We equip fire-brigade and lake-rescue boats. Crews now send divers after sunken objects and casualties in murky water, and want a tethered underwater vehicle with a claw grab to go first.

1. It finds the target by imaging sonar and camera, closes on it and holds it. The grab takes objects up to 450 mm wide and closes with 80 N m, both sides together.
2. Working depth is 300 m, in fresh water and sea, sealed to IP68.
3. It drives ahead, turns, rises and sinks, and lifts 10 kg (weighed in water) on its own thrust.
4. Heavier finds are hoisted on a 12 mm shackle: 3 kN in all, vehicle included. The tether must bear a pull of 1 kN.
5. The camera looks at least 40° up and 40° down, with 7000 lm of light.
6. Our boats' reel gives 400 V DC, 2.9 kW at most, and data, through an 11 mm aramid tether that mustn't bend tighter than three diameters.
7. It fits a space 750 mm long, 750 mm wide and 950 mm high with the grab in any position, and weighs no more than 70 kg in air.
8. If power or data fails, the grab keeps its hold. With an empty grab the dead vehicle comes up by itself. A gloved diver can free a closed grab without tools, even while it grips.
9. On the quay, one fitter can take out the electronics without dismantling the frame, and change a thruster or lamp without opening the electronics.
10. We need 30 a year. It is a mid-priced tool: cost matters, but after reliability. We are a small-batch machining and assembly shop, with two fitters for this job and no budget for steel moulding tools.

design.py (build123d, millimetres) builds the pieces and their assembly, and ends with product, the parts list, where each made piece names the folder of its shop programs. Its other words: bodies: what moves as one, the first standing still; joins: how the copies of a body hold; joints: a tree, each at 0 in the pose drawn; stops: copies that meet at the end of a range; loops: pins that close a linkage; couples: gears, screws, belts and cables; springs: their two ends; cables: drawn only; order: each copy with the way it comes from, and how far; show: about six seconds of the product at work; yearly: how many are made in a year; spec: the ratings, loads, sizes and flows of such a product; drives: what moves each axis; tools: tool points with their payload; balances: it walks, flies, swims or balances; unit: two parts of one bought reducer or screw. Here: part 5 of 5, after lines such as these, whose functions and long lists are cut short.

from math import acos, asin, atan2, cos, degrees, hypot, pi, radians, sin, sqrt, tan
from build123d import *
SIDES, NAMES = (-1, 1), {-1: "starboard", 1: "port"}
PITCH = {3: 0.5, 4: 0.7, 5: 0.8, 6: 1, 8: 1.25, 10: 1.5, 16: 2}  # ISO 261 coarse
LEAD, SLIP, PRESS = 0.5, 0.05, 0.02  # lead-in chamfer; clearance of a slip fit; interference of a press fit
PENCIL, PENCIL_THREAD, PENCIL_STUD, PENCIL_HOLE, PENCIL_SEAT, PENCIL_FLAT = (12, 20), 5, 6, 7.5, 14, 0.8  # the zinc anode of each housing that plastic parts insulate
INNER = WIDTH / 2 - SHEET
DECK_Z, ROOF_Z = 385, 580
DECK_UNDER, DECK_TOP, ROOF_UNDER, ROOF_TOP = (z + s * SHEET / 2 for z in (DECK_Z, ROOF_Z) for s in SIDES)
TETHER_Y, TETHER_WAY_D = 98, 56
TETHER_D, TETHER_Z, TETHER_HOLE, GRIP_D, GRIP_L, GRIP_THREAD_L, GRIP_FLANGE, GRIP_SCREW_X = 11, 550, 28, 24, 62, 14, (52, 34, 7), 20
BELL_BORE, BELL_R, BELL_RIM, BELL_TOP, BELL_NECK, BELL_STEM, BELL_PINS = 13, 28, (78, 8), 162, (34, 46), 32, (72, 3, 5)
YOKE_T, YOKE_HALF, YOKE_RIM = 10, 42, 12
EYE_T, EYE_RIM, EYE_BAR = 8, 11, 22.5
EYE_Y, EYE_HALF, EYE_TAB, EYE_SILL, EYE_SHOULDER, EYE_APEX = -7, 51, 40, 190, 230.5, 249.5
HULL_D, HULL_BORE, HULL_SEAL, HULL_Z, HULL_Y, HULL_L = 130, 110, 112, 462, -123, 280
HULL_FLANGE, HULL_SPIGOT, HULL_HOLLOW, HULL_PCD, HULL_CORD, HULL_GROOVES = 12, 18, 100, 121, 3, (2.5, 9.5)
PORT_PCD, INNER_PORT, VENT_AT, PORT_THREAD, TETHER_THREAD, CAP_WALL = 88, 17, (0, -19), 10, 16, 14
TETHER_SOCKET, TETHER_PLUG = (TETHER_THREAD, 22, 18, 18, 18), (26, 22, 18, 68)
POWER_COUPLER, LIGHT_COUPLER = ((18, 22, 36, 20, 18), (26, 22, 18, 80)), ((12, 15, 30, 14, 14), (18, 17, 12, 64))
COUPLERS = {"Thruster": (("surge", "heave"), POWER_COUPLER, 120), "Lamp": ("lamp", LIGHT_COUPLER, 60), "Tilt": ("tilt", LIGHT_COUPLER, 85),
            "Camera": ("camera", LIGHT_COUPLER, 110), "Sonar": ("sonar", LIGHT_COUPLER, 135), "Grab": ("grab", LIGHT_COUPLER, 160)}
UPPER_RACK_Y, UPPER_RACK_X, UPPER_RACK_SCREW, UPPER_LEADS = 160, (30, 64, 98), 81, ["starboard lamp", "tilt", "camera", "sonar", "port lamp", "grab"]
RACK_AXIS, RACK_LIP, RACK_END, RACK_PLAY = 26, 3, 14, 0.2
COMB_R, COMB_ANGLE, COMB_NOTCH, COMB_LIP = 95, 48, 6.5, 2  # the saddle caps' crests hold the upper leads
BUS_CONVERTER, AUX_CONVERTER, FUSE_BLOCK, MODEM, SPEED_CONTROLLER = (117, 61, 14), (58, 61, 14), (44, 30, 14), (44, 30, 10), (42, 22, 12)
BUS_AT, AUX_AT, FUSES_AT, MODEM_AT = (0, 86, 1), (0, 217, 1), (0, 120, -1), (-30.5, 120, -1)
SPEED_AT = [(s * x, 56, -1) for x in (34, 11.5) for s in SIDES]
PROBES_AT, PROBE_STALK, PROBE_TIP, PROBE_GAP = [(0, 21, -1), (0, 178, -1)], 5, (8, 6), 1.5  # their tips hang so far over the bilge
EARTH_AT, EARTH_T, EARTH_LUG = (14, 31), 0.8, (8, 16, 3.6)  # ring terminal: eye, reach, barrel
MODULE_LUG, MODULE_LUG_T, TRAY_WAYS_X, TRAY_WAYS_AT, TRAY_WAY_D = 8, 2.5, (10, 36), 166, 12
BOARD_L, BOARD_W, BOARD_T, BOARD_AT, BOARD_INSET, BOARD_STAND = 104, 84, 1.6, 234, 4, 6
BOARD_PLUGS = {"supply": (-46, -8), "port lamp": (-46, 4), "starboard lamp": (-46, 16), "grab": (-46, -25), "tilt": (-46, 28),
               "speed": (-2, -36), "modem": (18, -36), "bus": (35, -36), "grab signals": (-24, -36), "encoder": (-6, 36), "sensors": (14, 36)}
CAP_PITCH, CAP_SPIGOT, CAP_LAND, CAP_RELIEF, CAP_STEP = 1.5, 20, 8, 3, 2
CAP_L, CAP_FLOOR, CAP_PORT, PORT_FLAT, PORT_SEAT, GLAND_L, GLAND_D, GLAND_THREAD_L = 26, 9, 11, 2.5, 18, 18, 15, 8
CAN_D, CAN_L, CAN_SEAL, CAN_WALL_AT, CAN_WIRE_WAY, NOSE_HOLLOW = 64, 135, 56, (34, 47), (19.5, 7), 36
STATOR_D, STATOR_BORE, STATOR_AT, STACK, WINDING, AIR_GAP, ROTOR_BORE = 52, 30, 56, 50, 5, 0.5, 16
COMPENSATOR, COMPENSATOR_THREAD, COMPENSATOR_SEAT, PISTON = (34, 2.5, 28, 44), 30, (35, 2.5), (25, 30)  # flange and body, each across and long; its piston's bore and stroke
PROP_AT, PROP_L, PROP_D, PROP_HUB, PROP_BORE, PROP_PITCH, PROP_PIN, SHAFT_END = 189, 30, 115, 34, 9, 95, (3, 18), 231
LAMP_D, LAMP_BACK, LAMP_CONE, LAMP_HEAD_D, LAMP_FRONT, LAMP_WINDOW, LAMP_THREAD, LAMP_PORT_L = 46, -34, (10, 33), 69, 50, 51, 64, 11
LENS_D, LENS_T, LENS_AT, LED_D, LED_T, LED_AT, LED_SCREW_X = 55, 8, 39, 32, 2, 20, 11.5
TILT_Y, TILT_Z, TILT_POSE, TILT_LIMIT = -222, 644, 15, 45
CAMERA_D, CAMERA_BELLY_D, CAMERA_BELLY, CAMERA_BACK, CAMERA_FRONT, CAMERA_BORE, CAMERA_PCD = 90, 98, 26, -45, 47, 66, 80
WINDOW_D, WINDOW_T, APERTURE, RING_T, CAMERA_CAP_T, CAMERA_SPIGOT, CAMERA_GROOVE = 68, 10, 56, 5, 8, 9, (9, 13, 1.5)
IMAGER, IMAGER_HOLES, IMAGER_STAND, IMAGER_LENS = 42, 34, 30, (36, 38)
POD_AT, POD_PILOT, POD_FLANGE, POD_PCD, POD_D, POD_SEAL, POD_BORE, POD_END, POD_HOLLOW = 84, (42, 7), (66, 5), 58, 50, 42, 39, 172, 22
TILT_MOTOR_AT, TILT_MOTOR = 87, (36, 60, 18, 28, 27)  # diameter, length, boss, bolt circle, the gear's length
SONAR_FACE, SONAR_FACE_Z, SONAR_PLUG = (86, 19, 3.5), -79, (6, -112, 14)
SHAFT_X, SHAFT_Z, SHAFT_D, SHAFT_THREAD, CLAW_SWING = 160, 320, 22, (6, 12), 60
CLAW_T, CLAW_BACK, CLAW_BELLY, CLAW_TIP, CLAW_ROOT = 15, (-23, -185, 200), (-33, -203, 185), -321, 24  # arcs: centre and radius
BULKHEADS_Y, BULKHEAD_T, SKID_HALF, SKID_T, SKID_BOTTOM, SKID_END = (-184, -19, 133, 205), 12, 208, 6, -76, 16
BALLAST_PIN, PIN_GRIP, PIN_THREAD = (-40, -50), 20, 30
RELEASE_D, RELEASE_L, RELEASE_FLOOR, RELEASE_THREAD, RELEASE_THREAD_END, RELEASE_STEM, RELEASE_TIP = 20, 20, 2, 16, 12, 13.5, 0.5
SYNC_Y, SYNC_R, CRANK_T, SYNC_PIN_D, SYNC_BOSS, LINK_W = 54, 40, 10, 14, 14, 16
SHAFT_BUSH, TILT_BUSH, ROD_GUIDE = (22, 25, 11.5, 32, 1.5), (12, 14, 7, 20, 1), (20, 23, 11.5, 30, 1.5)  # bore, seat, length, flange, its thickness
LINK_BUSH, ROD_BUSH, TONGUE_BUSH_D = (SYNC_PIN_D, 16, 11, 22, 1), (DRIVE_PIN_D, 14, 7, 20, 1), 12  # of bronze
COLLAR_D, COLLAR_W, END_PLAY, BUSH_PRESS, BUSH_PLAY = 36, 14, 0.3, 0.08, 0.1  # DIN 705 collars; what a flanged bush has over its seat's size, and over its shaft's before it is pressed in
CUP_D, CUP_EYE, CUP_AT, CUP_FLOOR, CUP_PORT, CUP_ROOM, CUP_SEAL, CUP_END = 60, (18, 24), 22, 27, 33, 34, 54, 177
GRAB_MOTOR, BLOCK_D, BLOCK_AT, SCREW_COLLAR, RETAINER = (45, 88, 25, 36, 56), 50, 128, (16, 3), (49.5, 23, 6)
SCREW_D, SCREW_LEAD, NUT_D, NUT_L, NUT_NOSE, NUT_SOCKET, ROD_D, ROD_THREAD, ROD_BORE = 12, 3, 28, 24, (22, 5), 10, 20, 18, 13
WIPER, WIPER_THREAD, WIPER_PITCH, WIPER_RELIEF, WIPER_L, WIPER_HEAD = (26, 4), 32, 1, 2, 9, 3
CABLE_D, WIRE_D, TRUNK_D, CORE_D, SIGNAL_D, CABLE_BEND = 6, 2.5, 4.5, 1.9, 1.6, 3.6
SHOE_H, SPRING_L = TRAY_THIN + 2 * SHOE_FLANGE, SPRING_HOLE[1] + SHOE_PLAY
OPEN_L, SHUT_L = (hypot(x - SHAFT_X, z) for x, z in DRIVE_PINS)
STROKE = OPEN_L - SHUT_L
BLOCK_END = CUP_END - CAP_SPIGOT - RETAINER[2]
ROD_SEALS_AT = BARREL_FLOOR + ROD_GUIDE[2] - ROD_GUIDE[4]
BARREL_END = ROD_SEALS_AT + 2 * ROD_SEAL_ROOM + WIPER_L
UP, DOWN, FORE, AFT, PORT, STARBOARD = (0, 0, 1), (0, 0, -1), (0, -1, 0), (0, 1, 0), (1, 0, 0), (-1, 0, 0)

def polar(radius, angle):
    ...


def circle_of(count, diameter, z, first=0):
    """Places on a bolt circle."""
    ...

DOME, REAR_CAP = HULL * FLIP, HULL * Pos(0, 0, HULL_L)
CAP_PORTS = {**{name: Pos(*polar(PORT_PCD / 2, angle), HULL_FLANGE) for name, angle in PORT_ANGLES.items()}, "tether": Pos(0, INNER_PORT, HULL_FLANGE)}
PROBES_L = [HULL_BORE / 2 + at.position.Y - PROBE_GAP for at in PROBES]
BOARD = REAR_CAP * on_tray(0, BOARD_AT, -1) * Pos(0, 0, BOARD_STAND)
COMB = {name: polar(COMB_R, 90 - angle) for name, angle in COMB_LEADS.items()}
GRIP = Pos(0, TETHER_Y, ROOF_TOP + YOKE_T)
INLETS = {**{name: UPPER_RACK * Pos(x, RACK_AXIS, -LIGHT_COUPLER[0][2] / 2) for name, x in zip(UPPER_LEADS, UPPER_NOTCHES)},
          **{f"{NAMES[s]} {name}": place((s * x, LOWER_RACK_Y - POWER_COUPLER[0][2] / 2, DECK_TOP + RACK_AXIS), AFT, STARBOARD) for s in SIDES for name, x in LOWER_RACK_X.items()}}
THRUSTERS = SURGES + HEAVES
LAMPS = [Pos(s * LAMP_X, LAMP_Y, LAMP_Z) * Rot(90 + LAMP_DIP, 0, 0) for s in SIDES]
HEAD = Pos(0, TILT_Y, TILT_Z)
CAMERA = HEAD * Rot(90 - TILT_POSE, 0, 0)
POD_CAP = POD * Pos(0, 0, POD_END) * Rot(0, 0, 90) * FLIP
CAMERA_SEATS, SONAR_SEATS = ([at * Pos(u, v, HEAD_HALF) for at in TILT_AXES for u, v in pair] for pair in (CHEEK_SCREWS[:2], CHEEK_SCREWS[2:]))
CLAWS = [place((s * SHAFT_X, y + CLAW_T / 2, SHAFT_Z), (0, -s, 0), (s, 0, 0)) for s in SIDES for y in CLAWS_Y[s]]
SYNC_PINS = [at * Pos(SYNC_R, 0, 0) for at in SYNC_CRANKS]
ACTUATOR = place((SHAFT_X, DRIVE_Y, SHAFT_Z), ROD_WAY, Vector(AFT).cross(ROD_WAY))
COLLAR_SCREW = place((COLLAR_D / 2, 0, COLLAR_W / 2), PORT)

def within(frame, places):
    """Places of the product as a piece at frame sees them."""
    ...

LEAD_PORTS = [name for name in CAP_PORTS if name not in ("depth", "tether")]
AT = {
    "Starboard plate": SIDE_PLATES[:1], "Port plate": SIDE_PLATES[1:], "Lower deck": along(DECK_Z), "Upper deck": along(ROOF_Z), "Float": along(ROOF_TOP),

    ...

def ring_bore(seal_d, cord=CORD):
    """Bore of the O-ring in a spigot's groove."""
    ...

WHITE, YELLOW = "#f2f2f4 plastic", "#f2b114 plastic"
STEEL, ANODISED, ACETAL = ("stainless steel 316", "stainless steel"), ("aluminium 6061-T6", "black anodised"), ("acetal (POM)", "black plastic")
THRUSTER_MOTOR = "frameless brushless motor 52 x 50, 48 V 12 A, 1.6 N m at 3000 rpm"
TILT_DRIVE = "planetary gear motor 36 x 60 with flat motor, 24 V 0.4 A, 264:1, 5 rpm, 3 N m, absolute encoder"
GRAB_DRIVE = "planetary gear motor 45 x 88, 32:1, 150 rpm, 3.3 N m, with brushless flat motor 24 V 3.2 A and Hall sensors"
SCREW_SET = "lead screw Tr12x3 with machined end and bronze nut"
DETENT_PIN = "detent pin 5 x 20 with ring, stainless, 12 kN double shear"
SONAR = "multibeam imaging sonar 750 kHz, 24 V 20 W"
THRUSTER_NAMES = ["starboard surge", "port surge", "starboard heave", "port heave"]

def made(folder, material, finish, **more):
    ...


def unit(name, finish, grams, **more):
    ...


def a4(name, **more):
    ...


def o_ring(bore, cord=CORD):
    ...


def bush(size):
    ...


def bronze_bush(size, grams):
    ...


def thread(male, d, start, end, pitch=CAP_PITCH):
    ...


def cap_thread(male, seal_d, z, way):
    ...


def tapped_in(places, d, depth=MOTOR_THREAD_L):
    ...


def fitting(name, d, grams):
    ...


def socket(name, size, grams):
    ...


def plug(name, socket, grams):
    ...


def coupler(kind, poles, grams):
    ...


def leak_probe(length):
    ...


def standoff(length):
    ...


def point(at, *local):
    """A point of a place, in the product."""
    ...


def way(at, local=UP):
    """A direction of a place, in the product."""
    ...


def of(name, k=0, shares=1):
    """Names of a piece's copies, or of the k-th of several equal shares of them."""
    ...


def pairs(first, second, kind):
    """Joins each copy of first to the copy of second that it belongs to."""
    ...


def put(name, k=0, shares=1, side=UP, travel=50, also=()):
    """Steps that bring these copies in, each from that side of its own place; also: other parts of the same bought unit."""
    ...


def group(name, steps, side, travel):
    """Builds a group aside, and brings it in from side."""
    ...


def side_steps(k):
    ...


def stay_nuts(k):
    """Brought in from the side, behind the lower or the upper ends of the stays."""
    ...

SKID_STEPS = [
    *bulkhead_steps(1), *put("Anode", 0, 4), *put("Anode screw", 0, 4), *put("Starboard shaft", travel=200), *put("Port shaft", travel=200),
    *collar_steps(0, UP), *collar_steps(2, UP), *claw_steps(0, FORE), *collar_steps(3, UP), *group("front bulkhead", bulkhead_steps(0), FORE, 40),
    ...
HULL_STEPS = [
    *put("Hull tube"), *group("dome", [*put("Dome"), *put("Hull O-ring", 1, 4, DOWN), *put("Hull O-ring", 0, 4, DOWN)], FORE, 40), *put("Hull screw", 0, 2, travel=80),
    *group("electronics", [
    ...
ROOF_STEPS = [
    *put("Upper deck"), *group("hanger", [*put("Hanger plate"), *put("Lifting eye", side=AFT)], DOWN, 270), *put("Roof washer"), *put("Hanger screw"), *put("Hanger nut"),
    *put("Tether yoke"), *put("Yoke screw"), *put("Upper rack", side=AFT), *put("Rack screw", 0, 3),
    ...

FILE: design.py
ORDER = [
    *SKID_STEPS, *group("lower deck", [*put("Lower deck"), *put("Saddle", side=AFT), *put("Saddle washer"), *put("Saddle screw")], UP, 40),
    *put("Lower rack", side=AFT), *put("Rack screw", 1, 3), *put("Rack screw", 2, 3), *put("Skid washer"), *put("Deck screw"),
    *put("Stay foot", 0, 2), *put("Foot screw"), *put("Keel block", travel=420), *put("Belly washer", 1, 2, travel=120), *put("Belly screw", 1, 2, travel=140),
    *group("housing", HULL_STEPS, UP, 140), *put("Saddle cap", side=AFT, travel=100), *put("Saddle cap screw"),
    {"put": of("Stay"), "from": list(UP), "travel": 170}, *put("Stay screw", 0, 2), *stay_nuts(0), *group("upper deck", ROOF_STEPS, UP, 320), *put("Stay screw", 1, 2, travel=170), *stay_nuts(1),
    *side_steps(0), *side_steps(1), *put("Frame screw"), *[{"put": of(name), "path": [[0, 0, -20], [0, 25, 0], [0, 0, -100]]} for name in ("Tie washer", "Tie nut")],
    *[step for half, side in (("inlet", AFT), ("plug", UP)) for kind in COUPLERS for step in put(f"{kind} {half}", side=side, travel=20)],
    *put("Tether grip", travel=160), *put("Grip screw", travel=170), *put("Fairlead", travel=120), *put("Tether plug"),
    *put("Trim block", travel=420), *put("Trim washer", travel=120), *put("Trim screw", travel=140)]


def lead(corners, d=CABLE_D, finish="yellow rubber", bodies=("frame",), bend=CABLE_BEND, held=1):
    """A cable along straights that meet at corners, where it bends at over three diameters. Its first held points are on bodies[0], the rest on bodies[-1]."""
    corners = [Vector(*c) for c in corners]
    ways = [(b - a).normalized() for a, b in zip(corners, corners[1:])]
    through = [(corners[0], ways[0])]
    for corner, before, after in zip(corners[1:], ways, ways[1:]):
        back = bend * d * tan(radians(before.get_angle(after) / 2))
        through += [(corner - before * back, before), (corner + after * back, after)]
    through.append((corners[-1], ways[-1]))
    return {"d": d, "finish": finish, "through": [[bodies[0 if k < held else -1], [round(v, 2) for v in p], [round(v, 4) for v in w]] for k, (p, w) in enumerate(through)]}


def tip(name, k=0, out=-GLAND_L - GLAND_THREAD_L):
    """The inner end of a penetrator, where a lead's cores part, or a point so far outside it on its axis."""
    return point(AT[name][k], 0, 0, GLAND_L + out)


def to_inlet(name, straight=14):
    """The last two corners of a lead that runs astern into its coupler."""
    return [point(INLETS[name], 0, 0, z) for z in (-straight, GLAND_THREAD_L)]


def tail(name):
    """The corners of a tail from its penetrator in the rear cap, round astern, into its plug. A surge thruster's swings wide of the heave thruster's."""
    reach = (LIGHT_COUPLER if name in UPPER_LEADS else POWER_COUPLER)[1][3]
    start, end = point(REAR_CAP * CAP_PORTS[name], 0, 0, -GLAND_THREAD_L), point(INLETS[name], 0, 0, reach - GLAND_THREAD_L)
    y = end[1] + GLAND_THREAD_L + CABLE_D * (CABLE_BEND + 2 * name.endswith("surge"))
    return [start, (start[0], y, start[2]), (end[0], y, end[2]), end]


def through_comb(name):
    """The corners of an upper lead from ahead of the front saddle, through its notches, into its coupler."""
    x, high = COMB[name]
    return [(x, GATHER_Y, HULL_Z + high), (x, FAN_Y, HULL_Z + high), *to_inlet(name)]


def in_hull(*corners):
    """Corners in the housing, given as (across, height over its axis, distance from the rear cap)."""
    return [point(REAR_CAP, u, v, HULL_FLANGE - CAP_WALL - w) for u, v, w in corners]


def from_port(port, far):
    """The first two corners of a wire that comes in through a port."""
    u, v, _ = CAP_PORTS[port].position
    return in_hull((u, v, GLAND_THREAD_L - CAP_WALL), (u, v, far))

def to_plug(plug, low):
    """The last two corners of a wire that rises to a plug of the controller board, from so low under the housing's axis."""
    return [point(BOARD, *BOARD_PLUGS[plug], low + BOARD.position.Z - HULL_Z), point(BOARD, *BOARD_PLUGS[plug], BOARD_T)]


def down_tray(side, slot, high, low):
    """The corners of a wire that drops through an outer grommet of the tray, in one of six slots round its bore."""
    u, w = polar(3, 60 * slot + 30)
    return in_hull(*[(side * (TRAY_WAYS_X[1] + u), v, TRAY_WAYS_AT + w) for v in (high, -low)])


def wire(corners, finish="red rubber", d=WIRE_D, body="frame"):
    return lead(corners, d, finish, (body,))


def inside(at, *corners):
    return [point(at, *c) for c in corners]


def cores(at, corners, colours=("red", "black"), body="frame", d=CORE_D):
    """The cores of a lead, side by side along corners that lie in a place's xz plane."""
    return [wire(inside(at, *[(x, y + (d + 0.1) * (k - (len(colours) - 1) / 2), z) for x, y, z in corners]), f"{colour} rubber", d, body) for k, colour in enumerate(colours)]


# Rails. The tether brings 400 V DC, 7.5 A, on one pair, an earth, and the data on a pair of its own; the stop button at the surface opens its contactor and so cuts every drive.
#   48 V, 62 A, from the bus converter through the fuse block: a 20 A fuse for each of four speed controllers, each with a three-core lead to its thruster. Each limits its
#     input to 13 A, 52 A in all, and so gives the 22.5 A of the peak torque at up to half speed. The board reads their telemetry and the block's current sensor.
#   24 V, 12 A, from the auxiliary converter, which has its own 400 V feed, so no thruster can black it out. Each branch has its own fuse on the board:
#     the grab's controller (3.2 A, 3.4 A at peak; 5 A fuse), with an eight-core lead for its motor's phases and Hall sensors; H-bridge and lead of the tilt motor
#     (0.4 A; 1 A), and on the same fuse a regulator for its encoder alone; each lamp (2.1 A; 3 A) with its dimming switch; the modem (0.5 A fuse); camera and sonar (2 A);
#     the 5 V regulator (0.5 A).
#   5 V, 0.3 A, from that regulator: microcontroller, attitude sensor, compass, depth sensor, current sensor and leak probes. It doesn't leave the housing, and each
#     signal of the grab or the tilt reaches the microcontroller through a resistor and a clamp that bear 24 V.
# When the link is lost, the board stops the thrusters and the vehicle floats up, or with a load is hauled by its tether; the lead screw keeps the grab shut.
# Thrusters run only under water, and the lamps, which the water cools, cut back in air.
# The sea pushes the rod in with 3.1 N for each metre of depth, which the board takes off the closing current.
# Each lead is potted into its unit, before its cores are joined there, and ends in a keyed coupler on a tail that is potted into the rear cap.
TOP_RUN, LOW_RUN, GATHER_Y, FAN_Y, LANYARD_Y, TETHER_TURN_Y = HULL_Z + COMB_R, DECK_TOP + RACK_AXIS, -122, 78, 35, 275
TETHER_END = point(REAR_CAP * CAP_PORTS["tether"], 0, 0, TETHER_PLUG[3] - GLAND_THREAD_L)
CABLES = [
    *[lead([tip("Thruster penetrator", k), (*tip("Thruster penetrator", k)[:2], LOW_RUN), *to_inlet(f"{NAMES[s]} surge")]) for k, s in enumerate(SIDES)],
    *[lead([tip("Thruster penetrator", k + 2), tip("Thruster penetrator", k + 2, 32), (s * 98, 62, LOW_RUN), *to_inlet(f"{NAMES[s]} heave")]) for k, s in enumerate(SIDES)],
    *[lead([tip("Lamp penetrator", k), tip("Lamp penetrator", k, 50), *through_comb(f"{NAMES[s]} lamp")]) for k, s in enumerate(SIDES)],
    lead([tip("Pod penetrator"), tip("Pod penetrator", out=42), (-132, TILT_Y, TOP_RUN + 3), (-132, GATHER_Y, TOP_RUN), *through_comb("tilt")]),
    lead([tip("Cup penetrator"), tip("Cup penetrator", out=58), *to_inlet("grab", 50)], bodies=("actuator", "frame")),
    lead([point(HEAD, 0, *SONAR_PLUG[:2]), (0, -216, 500), (24, -230, 440), (72, -232, 402), (120, -230, 446), (120, -228, TOP_RUN), (120, GATHER_Y, TOP_RUN),
          *through_comb("sonar")], bodies=("head", "frame"), bend=4.4),
    # The camera's lead has a loop in the cave for the head's whole tilt
    lead([tip("Camera penetrator"), tip("Camera penetrator", out=26), (36, -108, 690), (COMB["camera"][0], -108, 690), *through_comb("camera")], finish="black rubber", bodies=("head", "frame"), held=2),
    # The tether's tail, from the fairlead's throat through its termination to its plug, and the tails of the rear cap
    lead([(0, TETHER_Y, ROOF_TOP + BELL_TOP - BELL_R), (0, TETHER_Y, TETHER_Z), (0, TETHER_TURN_Y, TETHER_Z), (0, TETHER_TURN_Y, TETHER_END[2]), TETHER_END], TETHER_D, bend=3.2),
    *[lead(tail(name)) for name in LEAD_PORTS],
    wire([(-INNER, LANYARD_Y, DECK_Z + 22), (-247, LANYARD_Y, DECK_Z + 22), (-272, LANYARD_Y, DECK_Z - 10), (-279, LANYARD_Y, DECK_Z - 34)], "stainless steel"),
    wire([(-INNER, LANYARD_Y - 4, DECK_Z + 20), (-240, LANYARD_Y - 4, DECK_Z + 20), (-240, LANYARD_Y - 4, DECK_Z - 46), (-SKID_HALF - SKID_T, 70, SHAFT_Z + 4)], "black rubber"),
    *[wire(inside(at, (0, 0, PIN_GRIP - 4), (-50, 0, PIN_GRIP - 4)), "stainless steel") for at in AT["Ballast pin"]],
    # Inside thrusters, lamps, camera, tilt pod and actuator. A motor's cores are joined with its can open, and their spare length is left out
    *[core for at in THRUSTERS for core in cores(at, [(CAN_D / 2 - GLAND_THREAD_L, 0, -CAP_PORT), (NOSE_HOLLOW / 2 - 2.2, 0, -CAP_PORT), (NOSE_HOLLOW / 2 - 2.2, 0, 22), (CAN_WIRE_WAY[0], 0, 31),
                                                      (CAN_WIRE_WAY[0], 0, STATOR_AT - WINDING)], ("red", "white", "black"))],
    *[core for at in LAMPS for core in cores(at, [(0, 0, LAMP_BACK + GLAND_THREAD_L), (0, 0, LED_AT)])],
    *cores(CAMERA, [(0, 0, CAMERA_BACK), (0, 0, CAMERA_BACK + CAMERA_SPIGOT + IMAGER_STAND)], ("red", "grey", "black"), "head"),
    *cores(POD_CAP, [(POD_D / 2 - PORT_FLAT - GLAND_THREAD_L, 0, -CAP_PORT), (0, 0, -CAP_PORT), (0, 0, POD_END - TILT_MOTOR_AT - TILT_MOTOR[1])], ("red", "grey", "black")),
    *cores(ACTUATOR, [(CUP_D / 2 - PORT_FLAT - GLAND_THREAD_L, 0, CUP_PORT), (0, 0, CUP_PORT), (0, 0, BLOCK_AT - GRAB_MOTOR[1])], ("red", "grey", "black"), "actuator"),
    # Inside the housing, over the tray: 400 V to both converters, the earth to its stud, the data pair to the modem, 48 V to the fuse block
    *[wire(in_hull((u, INNER_PORT - 1, -6), (u, INNER_PORT - 1, BUS_AT[1] - BUS_CONVERTER[0] / 2)), finish) for u, finish in ((-1.5, "orange rubber"), (1.5, "black rubber"))],
    *[wire(in_hull((u, 21, -6), (u, 21, 8), (u, 32, 24), (u, 32, 200), (u, 21.5, 200)), finish, CORE_D) for u, finish in ((-1.5, "orange rubber"), (1.5, "black rubber"))],
    wire(in_hull((-5, 19, -6), (-5, 19, 18), (-18, EARTH_AT[1], 18), (-18, EARTH_AT[1], 3), (EARTH_AT[0] - EARTH_LUG[1], EARTH_AT[1], 3)), "green rubber", CORE_D),
    *[wire([*in_hull((-4, v, -6), (-4, v, 17), (-35, v, 17)), *down_tray(-1, slot, v + 4, low), *in_hull((-35, -low, 142))], finish, SIGNAL_D)
      for v, slot, low, finish in ((12.2, 3, 11, "grey rubber"), (14, 2, 14, "white rubber"))],
    *[lead(in_hull((s * TRAY_WAYS_X[0], 14.5, 144.5), (s * TRAY_WAYS_X[0], 14.5, TRAY_WAYS_AT + 1.6), (s * TRAY_WAYS_X[0], -14.5, TRAY_WAYS_AT + 1.6), (s * TRAY_WAYS_X[0], -14.5, 142)),
           TRUNK_D, finish, bend=3.2) for s, finish in zip(SIDES, ("black rubber", "red rubber"))],
    *[wire(in_hull((u / 3, -21.5, 104), (u / 3, -31, 104), (u, -31, 64), (u, -19.5, 64))) for u, _, _ in SPEED_AT],
    wire([*in_hull((-24, 21.5, 196), (-24, 32, 196)), *down_tray(-1, 1, 32, 30), *to_plug("supply", 30)]),
    *[wire([*from_port(f"{NAMES[s]} {name}", 8), *in_hull((-s * u, -32, 44), (-s * u, -19.5, 44))], "black rubber") for s in SIDES for name, u in (("surge", 30), ("heave", 12))],
    *[wire([*from_port(port, 20), *down_tray(side, slot, 22, low), *to_plug(port, low)]) for port, side, slot, low in (("port lamp", -1, 0, 33), ("tilt", 1, 1, 27))],
    wire([*from_port("starboard lamp", 6), *in_hull((42, -27, 24), (42, -27, 150)), *to_plug("starboard lamp", 33)]),
    *[wire([*from_port(port, 20), *down_tray(side, 4, 26, low), *in_hull((u, -low, 124), (u, -17.5, 124))], "grey rubber") for port, side, low, u in (("camera", 1, 34, -27), ("sonar", -1, 28, -38))],
    wire([*from_port("grab", 6), *in_hull((-32, -36, 24), (-24, -37, 76), (30, -37, 108), (30, -19.5, 108))], "black rubber"),
    *[wire([*in_hull((u, -19.5, 134), (u, -low, 134)), *to_plug(plug, low)], *style) for plug, u, low, style in (("grab", 24, 38, ()), ("grab signals", 32, 30, ("grey rubber", SIGNAL_D)))],
    wire([*from_port("tilt", 20), *down_tray(1, 0, 25, 27), *to_plug("encoder", 27)], "grey rubber", SIGNAL_D),
    wire([*from_port("depth", 20), *down_tray(1, 3, 30, 34), *to_plug("sensors", 34)], "grey rubber", SIGNAL_D),
    *[wire([*in_hull((0, -low, w + PROBE_STALK / 2), (0, -low, w + 20)), *to_plug("sensors", low)], "grey rubber", SIGNAL_D) for (_, w, _), low in zip(PROBES_AT, (25, 30))],
    wire([*in_hull((-22, -17.5, 136), (-22, -25, 136)), *to_plug("modem", 25)], "grey rubber", SIGNAL_D),
    wire([*in_hull((0, -21.5, 136), (0, -29, 136)), *to_plug("bus", 29)], "grey rubber", SIGNAL_D),
    *[wire([*in_hull((u, -19.5, 72), (u, -27, 72)), *to_plug("speed", 27)], "white rubber", SIGNAL_D) for u, _, _ in SPEED_AT]]

PENETRATOR = fitting("potted cable penetrator M10 with face seal, for 6 mm cable, 60 bar", PORT_THREAD, 14)
BEARING = {"bought": "BEARING 6001"}
PENCIL_ANODE = unit("zinc pencil anode 12 x 20 with an M5 stud", "zinc", 16, material="zinc", threads=[thread(True, PENCIL_THREAD, 0, -PENCIL_STUD, PITCH[PENCIL_THREAD])])
THRUST_BEARING = unit("angular contact ball bearing 7001 A, 12 x 28 x 8", "steel", 10, material="bearing steel")  # a pair, face to face
SHIM_RING = a4("shim ring DIN988 22 x 28 x 0.3", grams=0.6)
COLLAR = a4("shaft collar DIN705 A 22 x 36 x 14", grams=68, threads=tapped_in([COLLAR_SCREW], 6, (COLLAR_D - SHAFT_D) / 2))
ROW_PIECES = ("Claw", "Claw arm", "Claw washer", "Claw bolt", "Claw stud", "Claw nut", "Claw key", "Hub", "Hub set screw",
              "Crank key", "Crank set screw", "Sync crank", "Sync pin", "Sync clip")
ROTOR_PIECES = ("Thruster shaft", "Rotor", "Nose bearing inner", "Tail bearing inner", "Drive dowel", "Propeller nut")
HEAD_PIECES = ("Camera body", "Window", "Window O-ring", "Window ring", "Ring screw", "Camera cap", "Camera O-ring", "Camera cap screw", "Camera penetrator", "Camera standoff",
               "Camera module", "Camera screw", "Camera anode", "Sonar", "Sonar face", "Cheek", "Cheek screw", "Drive trunnion", "Idle trunnion", "Tilt motor shaft")
CASE_PIECES = ("Actuator cup", "Eye bush", "Cup penetrator", "Grab motor", "Bearing block", "Bearing retainer", "Block screw", "Thrust bearing outer", "Actuator barrel",
               "Thrust shim", "Barrel O-ring", "Rod guide", "Inner seal washer", "Inner rod seal", "Rod seal washer", "Rod seal", "Wiper nut", "Rod wiper", "Cup anode")
SPIN = lambda turns: {f"{name} propeller": turns[k] * 360 for k, name in enumerate(THRUSTER_NAMES)}

product = {
    "name": "Rescue ROV with a six-claw grab",
    "yearly": 30,
    "pieces": {
        "Starboard plate": made("starboard_plate", "PP", WHITE),
        "Port plate": made("port_plate", "PP", WHITE),
        "Lower deck": made("lower_deck", "PP", WHITE),
        "Upper deck": made("upper_deck", "PP", WHITE),
        "Frame screw": a4("ISO4762 M6x25"),
        "Float": made("float", "foam", YELLOW),
        "Float washer": a4("wide washer 8.4 x 34 x 2", grams=13),
        "Float bolt": a4("ISO4017 M8x170"),
        "Deck washer": a4("ISO7089 M8"),
        "Float nut": a4("ISO7040 M8"),
        "Lifting eye": made("lifting_eye", *STEEL),
        "Hanger plate": made("hanger_plate", *STEEL),
        "Roof washer": a4("ISO7089 M6"),
        "Hanger screw": a4("ISO4762 M6x20"),
        "Hanger nut": a4("ISO7040 M6"),
        "Cross bar": made("cross_bar", *ANODISED),
        "Tie rod": a4("ROD M6x260"),
        "Tie washer": a4("ISO7089 M6"),
        "Tie nut": a4("ISO7040 M6"),
        "Stay foot": made("stay_foot", *STEEL),
        "Stay": made("stay", *STEEL),
        "Foot screw": a4("ISO4762 M6x30"),
        "Head screw": a4("ISO4762 M6x25"),
        "Head nut": a4("ISO7040 M6"),
        "Stay screw": a4("ISO4762 M6x16"),
        "Stay nut": a4("ISO7040 M6"),
        "Hull tube": made("hull_tube", *ANODISED),
        "Dome": made("dome", *ANODISED),
        "Rear cap": made("rear_cap", *ANODISED),
        "Hull screw": a4("ISO4762 M4x20"),
        "Hull O-ring": o_ring(ring_bore(HULL_SEAL, HULL_CORD), HULL_CORD),
        "Hull penetrator": PENETRATOR,
        **coupler("Thruster", "3 poles, 300 V 25 A", 30),
        **coupler("Lamp", "2 poles, 300 V 10 A", 10),
        **coupler("Tilt", "5 poles, 300 V 5 A", 10),
        **coupler("Camera", "6 poles with Ethernet, 300 V 5 A", 10),
        **coupler("Sonar", "6 poles with Ethernet, 300 V 5 A", 10),
        **coupler("Grab", "8 poles, 300 V 5 A", 10),
        "Upper rack": made("upper_rack", "PP", WHITE),
        "Lower rack": made("lower_rack", "PP", WHITE),
        "Rack screw": a4("ISO4762 M6x40"),
        "Tether socket": socket("keyed wet-mate bulkhead socket M16, 6 pins, 600 V 15 A, 60 bar", TETHER_SOCKET, 65),
        "Tether plug": plug("keyed wet-mate plug with locking sleeve, 6 pins, moulded on the tether", TETHER_SOCKET, 28),
        "Tether grip": a4("flanged potted strain termination M24 x 1.5 for 11 mm aramid tether, 10 kN", grams=190, threads=[thread(True, GRIP_D, GRIP_L, GRIP_L - GRIP_THREAD_L - CAP_RELIEF)]),
        "Tether yoke": made("tether_yoke", *ANODISED),
        "Yoke screw": a4("ISO4762 M6x30"),
        "Fairlead": made("fairlead", "PP", YELLOW, threads=[thread(False, GRIP_D, YOKE_T + GRIP_L - GRIP_THREAD_L, YOKE_T + GRIP_L)]),
        "Grip screw": a4("ISO4762 M6x16"),
        "Hull anode": PENCIL_ANODE,
        "Depth sensor": fitting("depth and temperature sensor M10, 50 bar, I2C", PORT_THREAD, 14),
        "Vent plug": fitting("vacuum test plug M10 with face seal and hexagon socket", PORT_THREAD, 12),
        "Earth lock washer": a4("toothed lock washer DIN6798 A 4.3", grams=0.2),
        "Earth lug": unit("crimped ring terminal M4, 1.5 mm2", "steel", 0.8, material="tinned copper"),
        "Earth screw": a4("ISO4762 M4x8"),
        "Tray": made("tray", "aluminium 6061-T6", "aluminium"),
        "Heat shoe": made("heat_shoe", "aluminium 6061-T6", "aluminium"),
        "Shoe spring": made("shoe_spring", "stainless steel 304", "stainless steel"),
        "Shoe pin": a4("ISO2338 2x20"),
        "Grommet": unit("cable grommet 9 x 12 x 14, groove 8", "black rubber", 1, material="rubber"),
        "Tray screw": a4("ISO4762 M5x16"),
        "Bus converter": unit("isolated DC-DC bus converter 400 V to 48 V, 3000 W, fused", "aluminium", 320),
        "Auxiliary converter": unit("isolated DC-DC converter 400 V to 24 V, 300 W, fused", "aluminium", 130),
        "Fuse block": unit("fuse block 58 V, 4 x 20 A, with a Hall current sensor for 100 A", "black plastic", 40),
        "Modem": unit("power-line Ethernet modem with switch and serial port, 24 V 3 W", "blue plastic", 30),
        "Speed controller": unit("sensorless brushless speed controller 48 V 30 A with input current limit and telemetry", "red plastic", 35),
        "Grab controller": unit("four-quadrant brushless motor controller for Hall sensors, 24 V 5 A, with current limit and protected inputs", "red plastic", 25),
        "Leak probe": leak_probe(PROBES_L[0]),
        "Fore leak probe": leak_probe(PROBES_L[1]),
        "Module screw": a4("ISO4762 M3x6"),
        "Controller board": made("controller_board", "FR4", "green"),
        "Board standoff": standoff(BOARD_STAND),
        "Board screw": a4("ISO4762 M3x6"),
        "Saddle": made("saddle", *ACETAL),
        "Saddle cap": made("saddle_cap", *ACETAL),
        "Saddle washer": a4("ISO7089 M6"),
        "Saddle screw": a4("ISO4762 M6x30"),
        "Saddle cap screw": a4("ISO4762 M6x30"),
        "Thruster can": made("thruster_can", *ANODISED, threads=[cap_thread(False, CAN_SEAL, CAN_L, -1)]),
        "Thruster nose": made("thruster_nose", *ANODISED, threads=[thread(False, COMPENSATOR_THREAD, COMPENSATOR_SEAT[1] - CAP_L, CAP_FLOOR - CAP_L)]),
        "Thruster tail": made("thruster_tail", *ANODISED, threads=[cap_thread(True, CAN_SEAL, CAN_L, -1)]),
        "Thruster shaft": made("thruster_shaft", *STEEL),
        "Stator": unit(THRUSTER_MOTOR, "steel", 400, material="laminated silicon steel"),
        "Windings": unit(THRUSTER_MOTOR, "copper", 170, material="copper, potted"),
        "Rotor": unit(THRUSTER_MOTOR, "dark grey", 170, material="steel and magnets"),
        "Nose bearing inner": BEARING,
        "Nose bearing outer": BEARING,
        "Tail bearing inner": BEARING,
        "Tail bearing outer": BEARING,
        "Nose O-ring": o_ring(ring_bore(CAN_SEAL)),
        "Tail O-ring": o_ring(ring_bore(CAN_SEAL)),
        "Tail shim": SHIM_RING,
        "Thruster seal": unit("rotary shaft seal DIN3760 AS 12 x 22 x 7, nbr", "black rubber", 4, material="rubber NBR"),
        "Compensator": unit("spring-loaded piston oil compensator M30 x 1.5 with face seal, 15 cm3, 0.3 bar", "black anodised", 42, material="aluminium",
                            threads=[thread(True, COMPENSATOR_THREAD, 0, -GLAND_THREAD_L)]),
        "Bleed screw": a4("sealing button screw M4 x 6 with an O-ring under its head", grams=1.2, threads=[thread(True, 4, 0, -6, PITCH[4])]),
        "Nose screw": a4("ISO10642 M3x8"),
        "Thruster anode": PENCIL_ANODE,
        "Thruster penetrator": PENETRATOR,
        "Duct": made("duct", "PETG", "black plastic"),
        "Duct screw": a4("ISO4762 M4x12"),
        "Drive dowel": a4("ISO2338 3x18"),
        "Right-hand propeller": unit("ducted propeller 115 x 95, 3 blades, right hand", "black plastic", 55, material="PA6-GF30"),
        "Left-hand propeller": unit("ducted propeller 115 x 95, 3 blades, left hand", "black plastic", 55, material="PA6-GF30"),
        "Propeller nut": a4("ISO7040 M8"),
        "Duct grille": made("duct_grille", "PETG", "black plastic"),
        "Grille screw": a4("ISO4762 M3x12"),
        "Thruster clamp": made("thruster_clamp", *ANODISED),
        "Thruster pinch screw": a4("ISO4762 M5x20"),
        "Clamp set screw": a4("ISO4026 M4x6"),
        "Surge mount screw": a4("ISO4762 M6x25"),
        "Heave mount screw": a4("ISO4762 M6x20"),
        "Lamp body": made("lamp_body", *ANODISED, threads=[thread(True, LAMP_THREAD, LAMP_CONE[1] + CAP_RELIEF, LENS_AT + LENS_T - LEAD)]),
        "Lamp bezel": made("lamp_bezel", *ANODISED, threads=[thread(False, LAMP_THREAD, LAMP_CONE[1], LENS_AT + LENS_T - CAP_RELIEF)]),
        "LED module": unit("dimmable LED module 24 V 50 W, 4000 lm, with thermal cut-back", "yellow", 6, material="aluminium"),
        "LED screw": a4("ISO4762 M3x6"),
        "Reflector": unit("LED reflector 51 mm, 80 degrees", "chrome", 5, material="aluminium"),
        "Lamp lens": unit("toughened sight glass 55 x 8", "clear", 45, material="glass"),
        "Lens O-ring": o_ring(LENS_D - LEAD),
        "Lamp penetrator": PENETRATOR,
        "Lamp anode": PENCIL_ANODE,
        "Lamp clamp": made("lamp_clamp", "PP", WHITE),
        "Lamp pinch screw": a4("ISO4762 M5x30"),
        "Lamp mount screw": a4("ISO4762 M5x20"),
        "Camera body": made("camera_body", *ANODISED),
        "Window": unit("toughened sight glass 68 x 10", "clear", 85, material="glass"),
        "Window O-ring": o_ring(WINDOW_D - LEAD),
        "Window ring": made("window_ring", *STEEL),
        "Ring screw": a4("ISO7380 M4x12"),
        "Camera cap": made("camera_cap", *ANODISED),
        "Camera O-ring": o_ring(ring_bore(CAMERA_BORE)),
        "Camera cap screw": a4("ISO4762 M4x16"),
        "Camera penetrator": PENETRATOR,
        "Camera anode": PENCIL_ANODE,
        "Camera standoff": standoff(IMAGER_STAND),
        "Camera module": unit("1080p IP camera module with zoom lens, 24 V 4 W", "light grey plastic", 70),
        "Camera screw": a4("ISO4762 M3x6"),
        "Sonar": unit(SONAR, "black anodised", 620, threads=tapped_in(within(HEAD, SONAR_SEATS), 4)),
        "Sonar face": unit(SONAR, "#3f9fd8 plastic", 3),
        "Cheek": made("cheek", *ANODISED),
        "Cheek screw": a4("ISO10642 M4x12"),
        "Drive trunnion": made("drive_trunnion", *STEEL),
        "Idle trunnion": made("idle_trunnion", *STEEL),
        "Drive pedestal": made("drive_pedestal", *ANODISED),
        "Idle pedestal": made("idle_pedestal", *ANODISED),
        "Tilt bush": bush(TILT_BUSH),
        "Tilt seal": unit("high-pressure rotary seal 12 x 22 x 6, nbr, 50 bar", "black rubber", 4, material="rubber NBR"),
        "Tilt seal washer": a4("seal back-up washer 12.4 x 22 x 1", grams=2),
        "Seal circlip": a4("circlip for bores DIN472 22 x 1", grams=1.1),
        "Pedestal dowel": a4("ISO2338 5x14"),
        "Pedestal anode": PENCIL_ANODE,
        "Pedestal washer": a4("ISO7089 M6"),
        "Pedestal screw": a4("ISO4762 M6x25"),
        "Tilt pod": made("tilt_pod", *ANODISED),
        "Pod screw": a4("ISO4762 M4x12"),
        "Pilot O-ring": o_ring(ring_bore(POD_PILOT[0])),
        "Pod cap": made("pod_cap", *ANODISED),
        "Pod cap screw": a4("ISO10642 M3x8"),
        "Pod O-ring": o_ring(ring_bore(POD_SEAL)),
        "Pod penetrator": PENETRATOR,
        "Tilt motor": unit(TILT_DRIVE, "steel", 270, threads=tapped_in(circle_of(4, TILT_MOTOR[3], 0, 45), 3)),
        "Tilt motor shaft": unit(TILT_DRIVE, "steel", 8),
        "Tilt motor screw": a4("ISO4762 M3x12"),
        "Bulkhead": made("bulkhead", *ANODISED),
        "Shaft bush": bush(SHAFT_BUSH),
        "Skid side": made("skid_side", *ANODISED),
        "Skid dowel": a4("ISO2338 5x14"),
        "Skid screw": a4("ISO7380 M6x16"),
        "Skid washer": a4("ISO7089 M6"),
        "Deck screw": a4("ISO4762 M6x30"),
        "Ballast": made("ballast", *STEEL),
        "Ballast pin": a4("screw pin M6 x 30 with an eye for its chain", grams=13, threads=[thread(True, 6, 0, -PIN_THREAD, PITCH[6])]),
        "Ballast nut": a4("ISO7040 M6"),
        "Belly block": made("belly_block", "foam", YELLOW),
        "Keel block": made("keel_block", "foam", "black plastic"),
        "Belly washer": a4("ISO7089 M6"),
        "Belly screw": a4("ISO4762 M6x45"),
        "Trim block": made("trim_block", "foam", "black plastic"),
        "Trim washer": a4("ISO7089 M6"),
        "Trim screw": a4("ISO4762 M6x45"),
        "Anode": unit("zinc button anode 32 x 12", "zinc", 55, material="zinc"),
        "Anode screw": a4("ISO4762 M6x16"),
        "Starboard shaft": made("starboard_shaft", *STEEL),
        "Port shaft": made("port_shaft", *STEEL),
        "Collar": COLLAR,
        "Collar screw": a4("ISO4026 M6x8"),
        "Claw": made("claw", *ANODISED),
        "Claw arm": made("claw_arm", *STEEL),
        "Claw washer": a4("ISO7089 M10"),
        "Claw bolt": a4("ISO4017 M10x25"),
        "Claw stud": a4("ROD M10x40"),
        "Claw nut": a4("ISO7040 M10"),
        "Claw key": a4("parallel key DIN6885 A 6 x 6 x 25", grams=7),
        "Crank key": a4("parallel key DIN6885 A 6 x 6 x 50", grams=14),
        "Hub": made("hub", *STEEL),
        "Hub set screw": a4("ISO4026 M5x5"),
        "Crank hub": made("crank_hub", *STEEL),
        "Crank set screw": a4("ISO4026 M5x5"),
        "Sync crank": made("sync_crank", *STEEL),
        "Sync link": made("sync_link", *STEEL),
        "Sync pin": made("sync_pin", *STEEL),
        "Link bush": bronze_bush(LINK_BUSH, 6),
        "Sync clip": a4("DIN6799 12"),
        "Drive cheek": made("drive_cheek", *STEEL),
        "Fork spacer": made("fork_spacer", *STEEL),
        "Drive pin": made("drive_pin", *STEEL, threads=[thread(True, RELEASE_THREAD, RELEASE_FLOOR, RELEASE_THREAD_END, PITCH[RELEASE_THREAD])]),
        "Release wing": made("release_wing", *STEEL),
        "Release sleeve": made("release_sleeve", "phosphor bronze", "bronze", threads=[thread(False, RELEASE_THREAD, RELEASE_L, RELEASE_FLOOR + CAP_RELIEF, PITCH[RELEASE_THREAD])]),
        "Lock pin": a4(DETENT_PIN, grams=6),
        "Lock ring": a4(DETENT_PIN, grams=1),
        "Actuator cup": made("actuator_cup", *ANODISED, threads=[cap_thread(False, CUP_SEAL, CUP_END, -1)]),
        "Eye bush": bush(SHAFT_BUSH),
        "Cup penetrator": PENETRATOR,
        "Cup anode": PENCIL_ANODE,
        "Grab motor": unit(GRAB_DRIVE, "steel", 520, threads=tapped_in(circle_of(4, GRAB_MOTOR[3], 0, 45), 3)),
        "Grab motor shaft": unit(GRAB_DRIVE, "steel", 8),
        "Bearing block": made("bearing_block", "aluminium 6061-T6", "aluminium"),
        "Bearing retainer": made("bearing_retainer", *STEEL),
        "Block screw": a4("ISO4762 M3x35"),
        "Lead screw": unit(SCREW_SET, "steel", 85, material="stainless steel"),
        "Lead nut": unit(SCREW_SET, "bronze", 90, material="bronze", threads=[thread(False, ROD_THREAD, NUT_L, NUT_L - NUT_SOCKET - 1)]),
        "Thrust shim": SHIM_RING,
        "Thrust bearing inner": THRUST_BEARING,
        "Thrust bearing outer": THRUST_BEARING,
        "Actuator barrel": made("actuator_barrel", *ANODISED, threads=[cap_thread(True, CUP_SEAL, CUP_END, -1),
                                                                       thread(False, WIPER_THREAD, BARREL_END, BARREL_END - WIPER_L + WIPER_RELIEF, WIPER_PITCH)]),
        "Barrel O-ring": o_ring(ring_bore(CUP_SEAL)),
        "Rod guide": bush(ROD_GUIDE),
        "Inner seal washer": a4("seal back-up washer 20.4 x 26 x 1", grams=1.6),
        "Inner rod seal": unit("U-cup rod seal 20 x 26 x 5, nbr, 160 bar", "black rubber", 1, material="rubber NBR"),
        "Rod seal washer": a4("seal back-up washer 20.4 x 30 x 1", grams=3),
        "Rod seal": unit("U-cup rod seal 20 x 30 x 5, nbr, 160 bar", "black rubber", 1.5, material="rubber NBR"),
        "Wiper nut": made("wiper_nut", *ACETAL, threads=[thread(True, WIPER_THREAD, -WIPER_L, -WIPER_RELIEF, WIPER_PITCH)]),
        "Rod wiper": unit("lip wiper 20 x 26 x 4, nbr, to press in", "black rubber", 1, material="rubber NBR"),
        "Actuator rod": made("actuator_rod", *STEEL, threads=[thread(True, ROD_THREAD, 0, NUT_SOCKET - CAP_RELIEF)]),
        "Rod bush": bronze_bush(ROD_BUSH, 4),
        "Tongue bush": unit("plain bush 10 x 12 x 12, bronze with graphite", "bronze", 4, material="bronze"),
        "Drive hub": made("drive_hub", *STEEL),
    },
    "bodies": {
        "frame": [],
        "head": [copy for name in HEAD_PIECES for copy in of(name)],
        **{f"{name} rotor": [*(copy for piece in ROTOR_PIECES for copy in of(piece, k, 4)), *of(("Right-hand propeller", "Left-hand propeller")[k % 2], k // 2, 2)]
           for k, name in enumerate(THRUSTER_NAMES)},
        "starboard row": [*(copy for name in ROW_PIECES for copy in of(name, 0, 2)), *of("Collar")[:2], *of("Collar screw")[:2],
                          "Starboard shaft-1", "Drive hub-1", *of("Drive cheek"), "Fork spacer-1", "Rod bush-1", "Release sleeve-1", "Drive pin-1", "Release wing-1", "Lock pin-1", "Lock ring-1",
                          "Anode-3", "Anode screw-3"],
        "port row": [*(copy for name in ROW_PIECES for copy in of(name, 1, 2)), *of("Collar")[2:], *of("Collar screw")[2:], "Port shaft-1", "Crank hub-1", "Anode-4", "Anode screw-4"],
        "link": ["Sync link-1", *of("Link bush")],
        "actuator": [copy for name in CASE_PIECES for copy in of(name)],
        "screw": ["Lead screw-1", "Grab motor shaft-1", *of("Thrust bearing inner")],
        "rod": ["Actuator rod-1", "Lead nut-1", "Tongue bush-1"]},
    "joins": [
        ["Lifting eye-1", "Hanger plate-1", "weld"],  # all welds are TIG
        *pairs("Claw arm", "Hub", "weld"), ["Sync crank-1", "Drive hub-1", "weld"], ["Sync crank-2", "Crank hub-1", "weld"], *pairs("Sync pin", "Sync crank", "weld"),
        *[[cheek, "Drive hub-1", "weld"] for cheek in of("Drive cheek")], ["Release wing-1", "Drive pin-1", "weld"],
        ["Actuator rod-1", "Lead nut-1", "glue"],  # retaining compound, against the screw's torque
        *pairs("Stator", "Thruster can", "glue"), *pairs("Rotor", "Thruster shaft", "glue"),
        *pairs("Nose bearing inner", "Thruster shaft", "press"), *pairs("Tail bearing inner", "Thruster shaft", "press"),
        *pairs("Drive dowel", "Thruster shaft", "press"),  # driven in, m6 in H7, and shut in by the propeller's hub
        *pairs("Thruster seal", "Thruster tail", "press"), *pairs("Thrust bearing inner", "Lead screw", "press"),  # seals and screw are sold with their oversize, and drawn without it
        *pairs("Shaft bush", "Bulkhead", "press"), *pairs("Link bush", "Sync link", "press"), *pairs("Eye bush", "Actuator cup", "press"), *pairs("Tilt seal", "Drive pedestal", "press"),
        ["Tilt bush-1", "Drive pedestal-1", "press"], ["Tilt bush-2", "Idle pedestal-1", "press"], ["Rod guide-1", "Actuator barrel-1", "press"], ["Rod wiper-1", "Wiper nut-1", "press"],
        ["Release sleeve-1", "Drive cheek-1", "press"], ["Rod bush-1", "Drive cheek-2", "press"], ["Tongue bush-1", "Actuator rod-1", "press"],
        *[[*pair, "press"] for pair in zip(of("Skid dowel"), of("Bulkhead") * 2)], *pairs("Shoe pin", "Heat shoe", "press"),
        *[[dowel, ("Drive pedestal-1", "Idle pedestal-1")[k // 2], "press"] for k, dowel in enumerate(of("Pedestal dowel"))],
        *pairs("Thruster clamp", "Thruster can", "clamp"), *pairs("Lamp clamp", "Lamp body", "clamp"), *pairs("Saddle cap", "Hull tube", "clamp"),
        *pairs("Sync clip", "Sync pin", "snap"), ["Lock pin-1", "Release sleeve-1", "snap"], ["Seal circlip-1", "Drive pedestal-1", "snap"],
        *[join for kind in COUPLERS for join in pairs(f"{kind} inlet", "Lower rack" if kind == "Thruster" else "Upper rack", "snap")]],
    "joints": [
        *[{"name": f"{name} propeller", "type": "hinge", "on": "frame", "moves": f"{name} rotor", "at": point(at, 0, 0, PROP_AT), "axis": way(at)} for name, at in zip(THRUSTER_NAMES, THRUSTERS)],
        {"name": "tilt", "type": "hinge", "on": "frame", "moves": "head", "at": point(HEAD), "axis": STARBOARD, "range": [-TILT_LIMIT - TILT_POSE, TILT_LIMIT - TILT_POSE]},
        *[{"name": f"{NAMES[s]} claws", "type": "hinge", "on": "frame", "moves": f"{NAMES[s]} row", "at": [s * SHAFT_X, 0, SHAFT_Z], "axis": [0, s, 0], "range": [0, CLAW_SWING]} for s in SIDES],
        {"name": "link swing", "type": "hinge", "on": "starboard row", "moves": "link", "at": point(SYNC_PINS[0], 0, 0, CRANK_T), "axis": AFT},
        {"name": "actuator swing", "type": "hinge", "on": "frame", "moves": "actuator", "at": point(ACTUATOR), "axis": AFT},
        {"name": "grab", "type": "slide", "on": "actuator", "moves": "rod", "at": point(ACTUATOR, 0, 0, ROD_SEALS_AT), "axis": way(ACTUATOR, DOWN), "range": [0, round(STROKE, 1)]},
        {"name": "grab screw", "type": "hinge", "on": "actuator", "moves": "screw", "at": point(ACTUATOR, 0, 0, BLOCK_END), "axis": way(ACTUATOR)}],
    "loops": [{"between": ["link", "port row"], "at": point(SYNC_PINS[1], 0, 0, CRANK_T), "axis": AFT},
              {"between": ["rod", "starboard row"], "at": point(ACTUATOR, 0, 0, OPEN_L), "axis": AFT}],
    "couples": [{"follows": "grab screw", "drive": "grab", "ratio": 360 / SCREW_LEAD, "between": ["Lead screw-1", "Lead nut-1"], "unit": True}],
    "stops": [{"joint": "grab", "at": 0, "between": ["Lead nut-1", "Rod guide-1"]}, {"joint": "grab", "at": round(STROKE, 1), "between": ["Lead nut-1", "Bearing retainer-1"]}],

    "drives": [
        *[{"joint": f"{name} propeller", "by": [f"Stator-{k + 1}", f"Rotor-{k + 1}"], "rated": 1.6, "peak": 3, "speed": 18000} for k, name in enumerate(THRUSTER_NAMES)],
        {"joint": "tilt", "by": ["Tilt motor-1", "Tilt motor shaft-1"], "rated": 3, "peak": 5, "speed": 30},
        # The motor's 0.13 N m at 4860 rpm, through the gear at an efficiency of 0.8 and Tr12x3 at a third, are 2300 N
        {"joint": "grab", "by": ["Grab motor-1", "Grab motor shaft-1"], "rated": 2000, "peak": 2400, "speed": 7.5}],
    "springs": [{"copy": copy, "from": ["frame", point(at)], "to": ["frame", point(at, 0, 0, SPRING_L)]} for copy, at in zip(of("Shoe spring"), AT["Shoe spring"])],
    "tools": [{"on": "Claw-2", "at": point(CLAWS[1], 119, CLAW_TIP + 4, 0), "payload_kg": 10}],
    "balances": True,  # it swims; on deck it stands on its open claws
    "cables": CABLES,
    "order": ORDER,
    "show": [
        {"move": {"tilt": 10, **SPIN((3, -3, 0, 0))}, "seconds": 1.2},
        {"light": True, "seconds": 0.3},
        {"move": {"tilt": -TILT_LIMIT - TILT_POSE, **SPIN((4, -4, -3, 3))}, "seconds": 1.4},
        {"move": {"grab": int(STROKE)}, "seconds": 2},
        {"move": {"tilt": 0, **SPIN((4, -4, 2, -2))}, "seconds": 1.4},
        {"move": {"grab": 0}, "seconds": 1.4}],
    "spec": {"grams": 56000, "volts": 400, "watts": 2900, "ip": 68,
             "work": [{"drive": "grab", "by": "motor", "out": "starboard claws", "travel": CLAW_SWING, "newtons": 80000, "rated": 2000}],  # 40 N m on each row, summed on one
             "loads": [{"on": "Lifting eye-1", "newtons": 3000, "way": UP, "at": [0, EYE_Y, ROOF_UNDER + EYE_APEX - EYE_BAR]},
                       {"on": "Tether grip-1", "newtons": 1000, "way": UP, "at": point(GRIP, 0, 0, GRIP_L)}]},
}
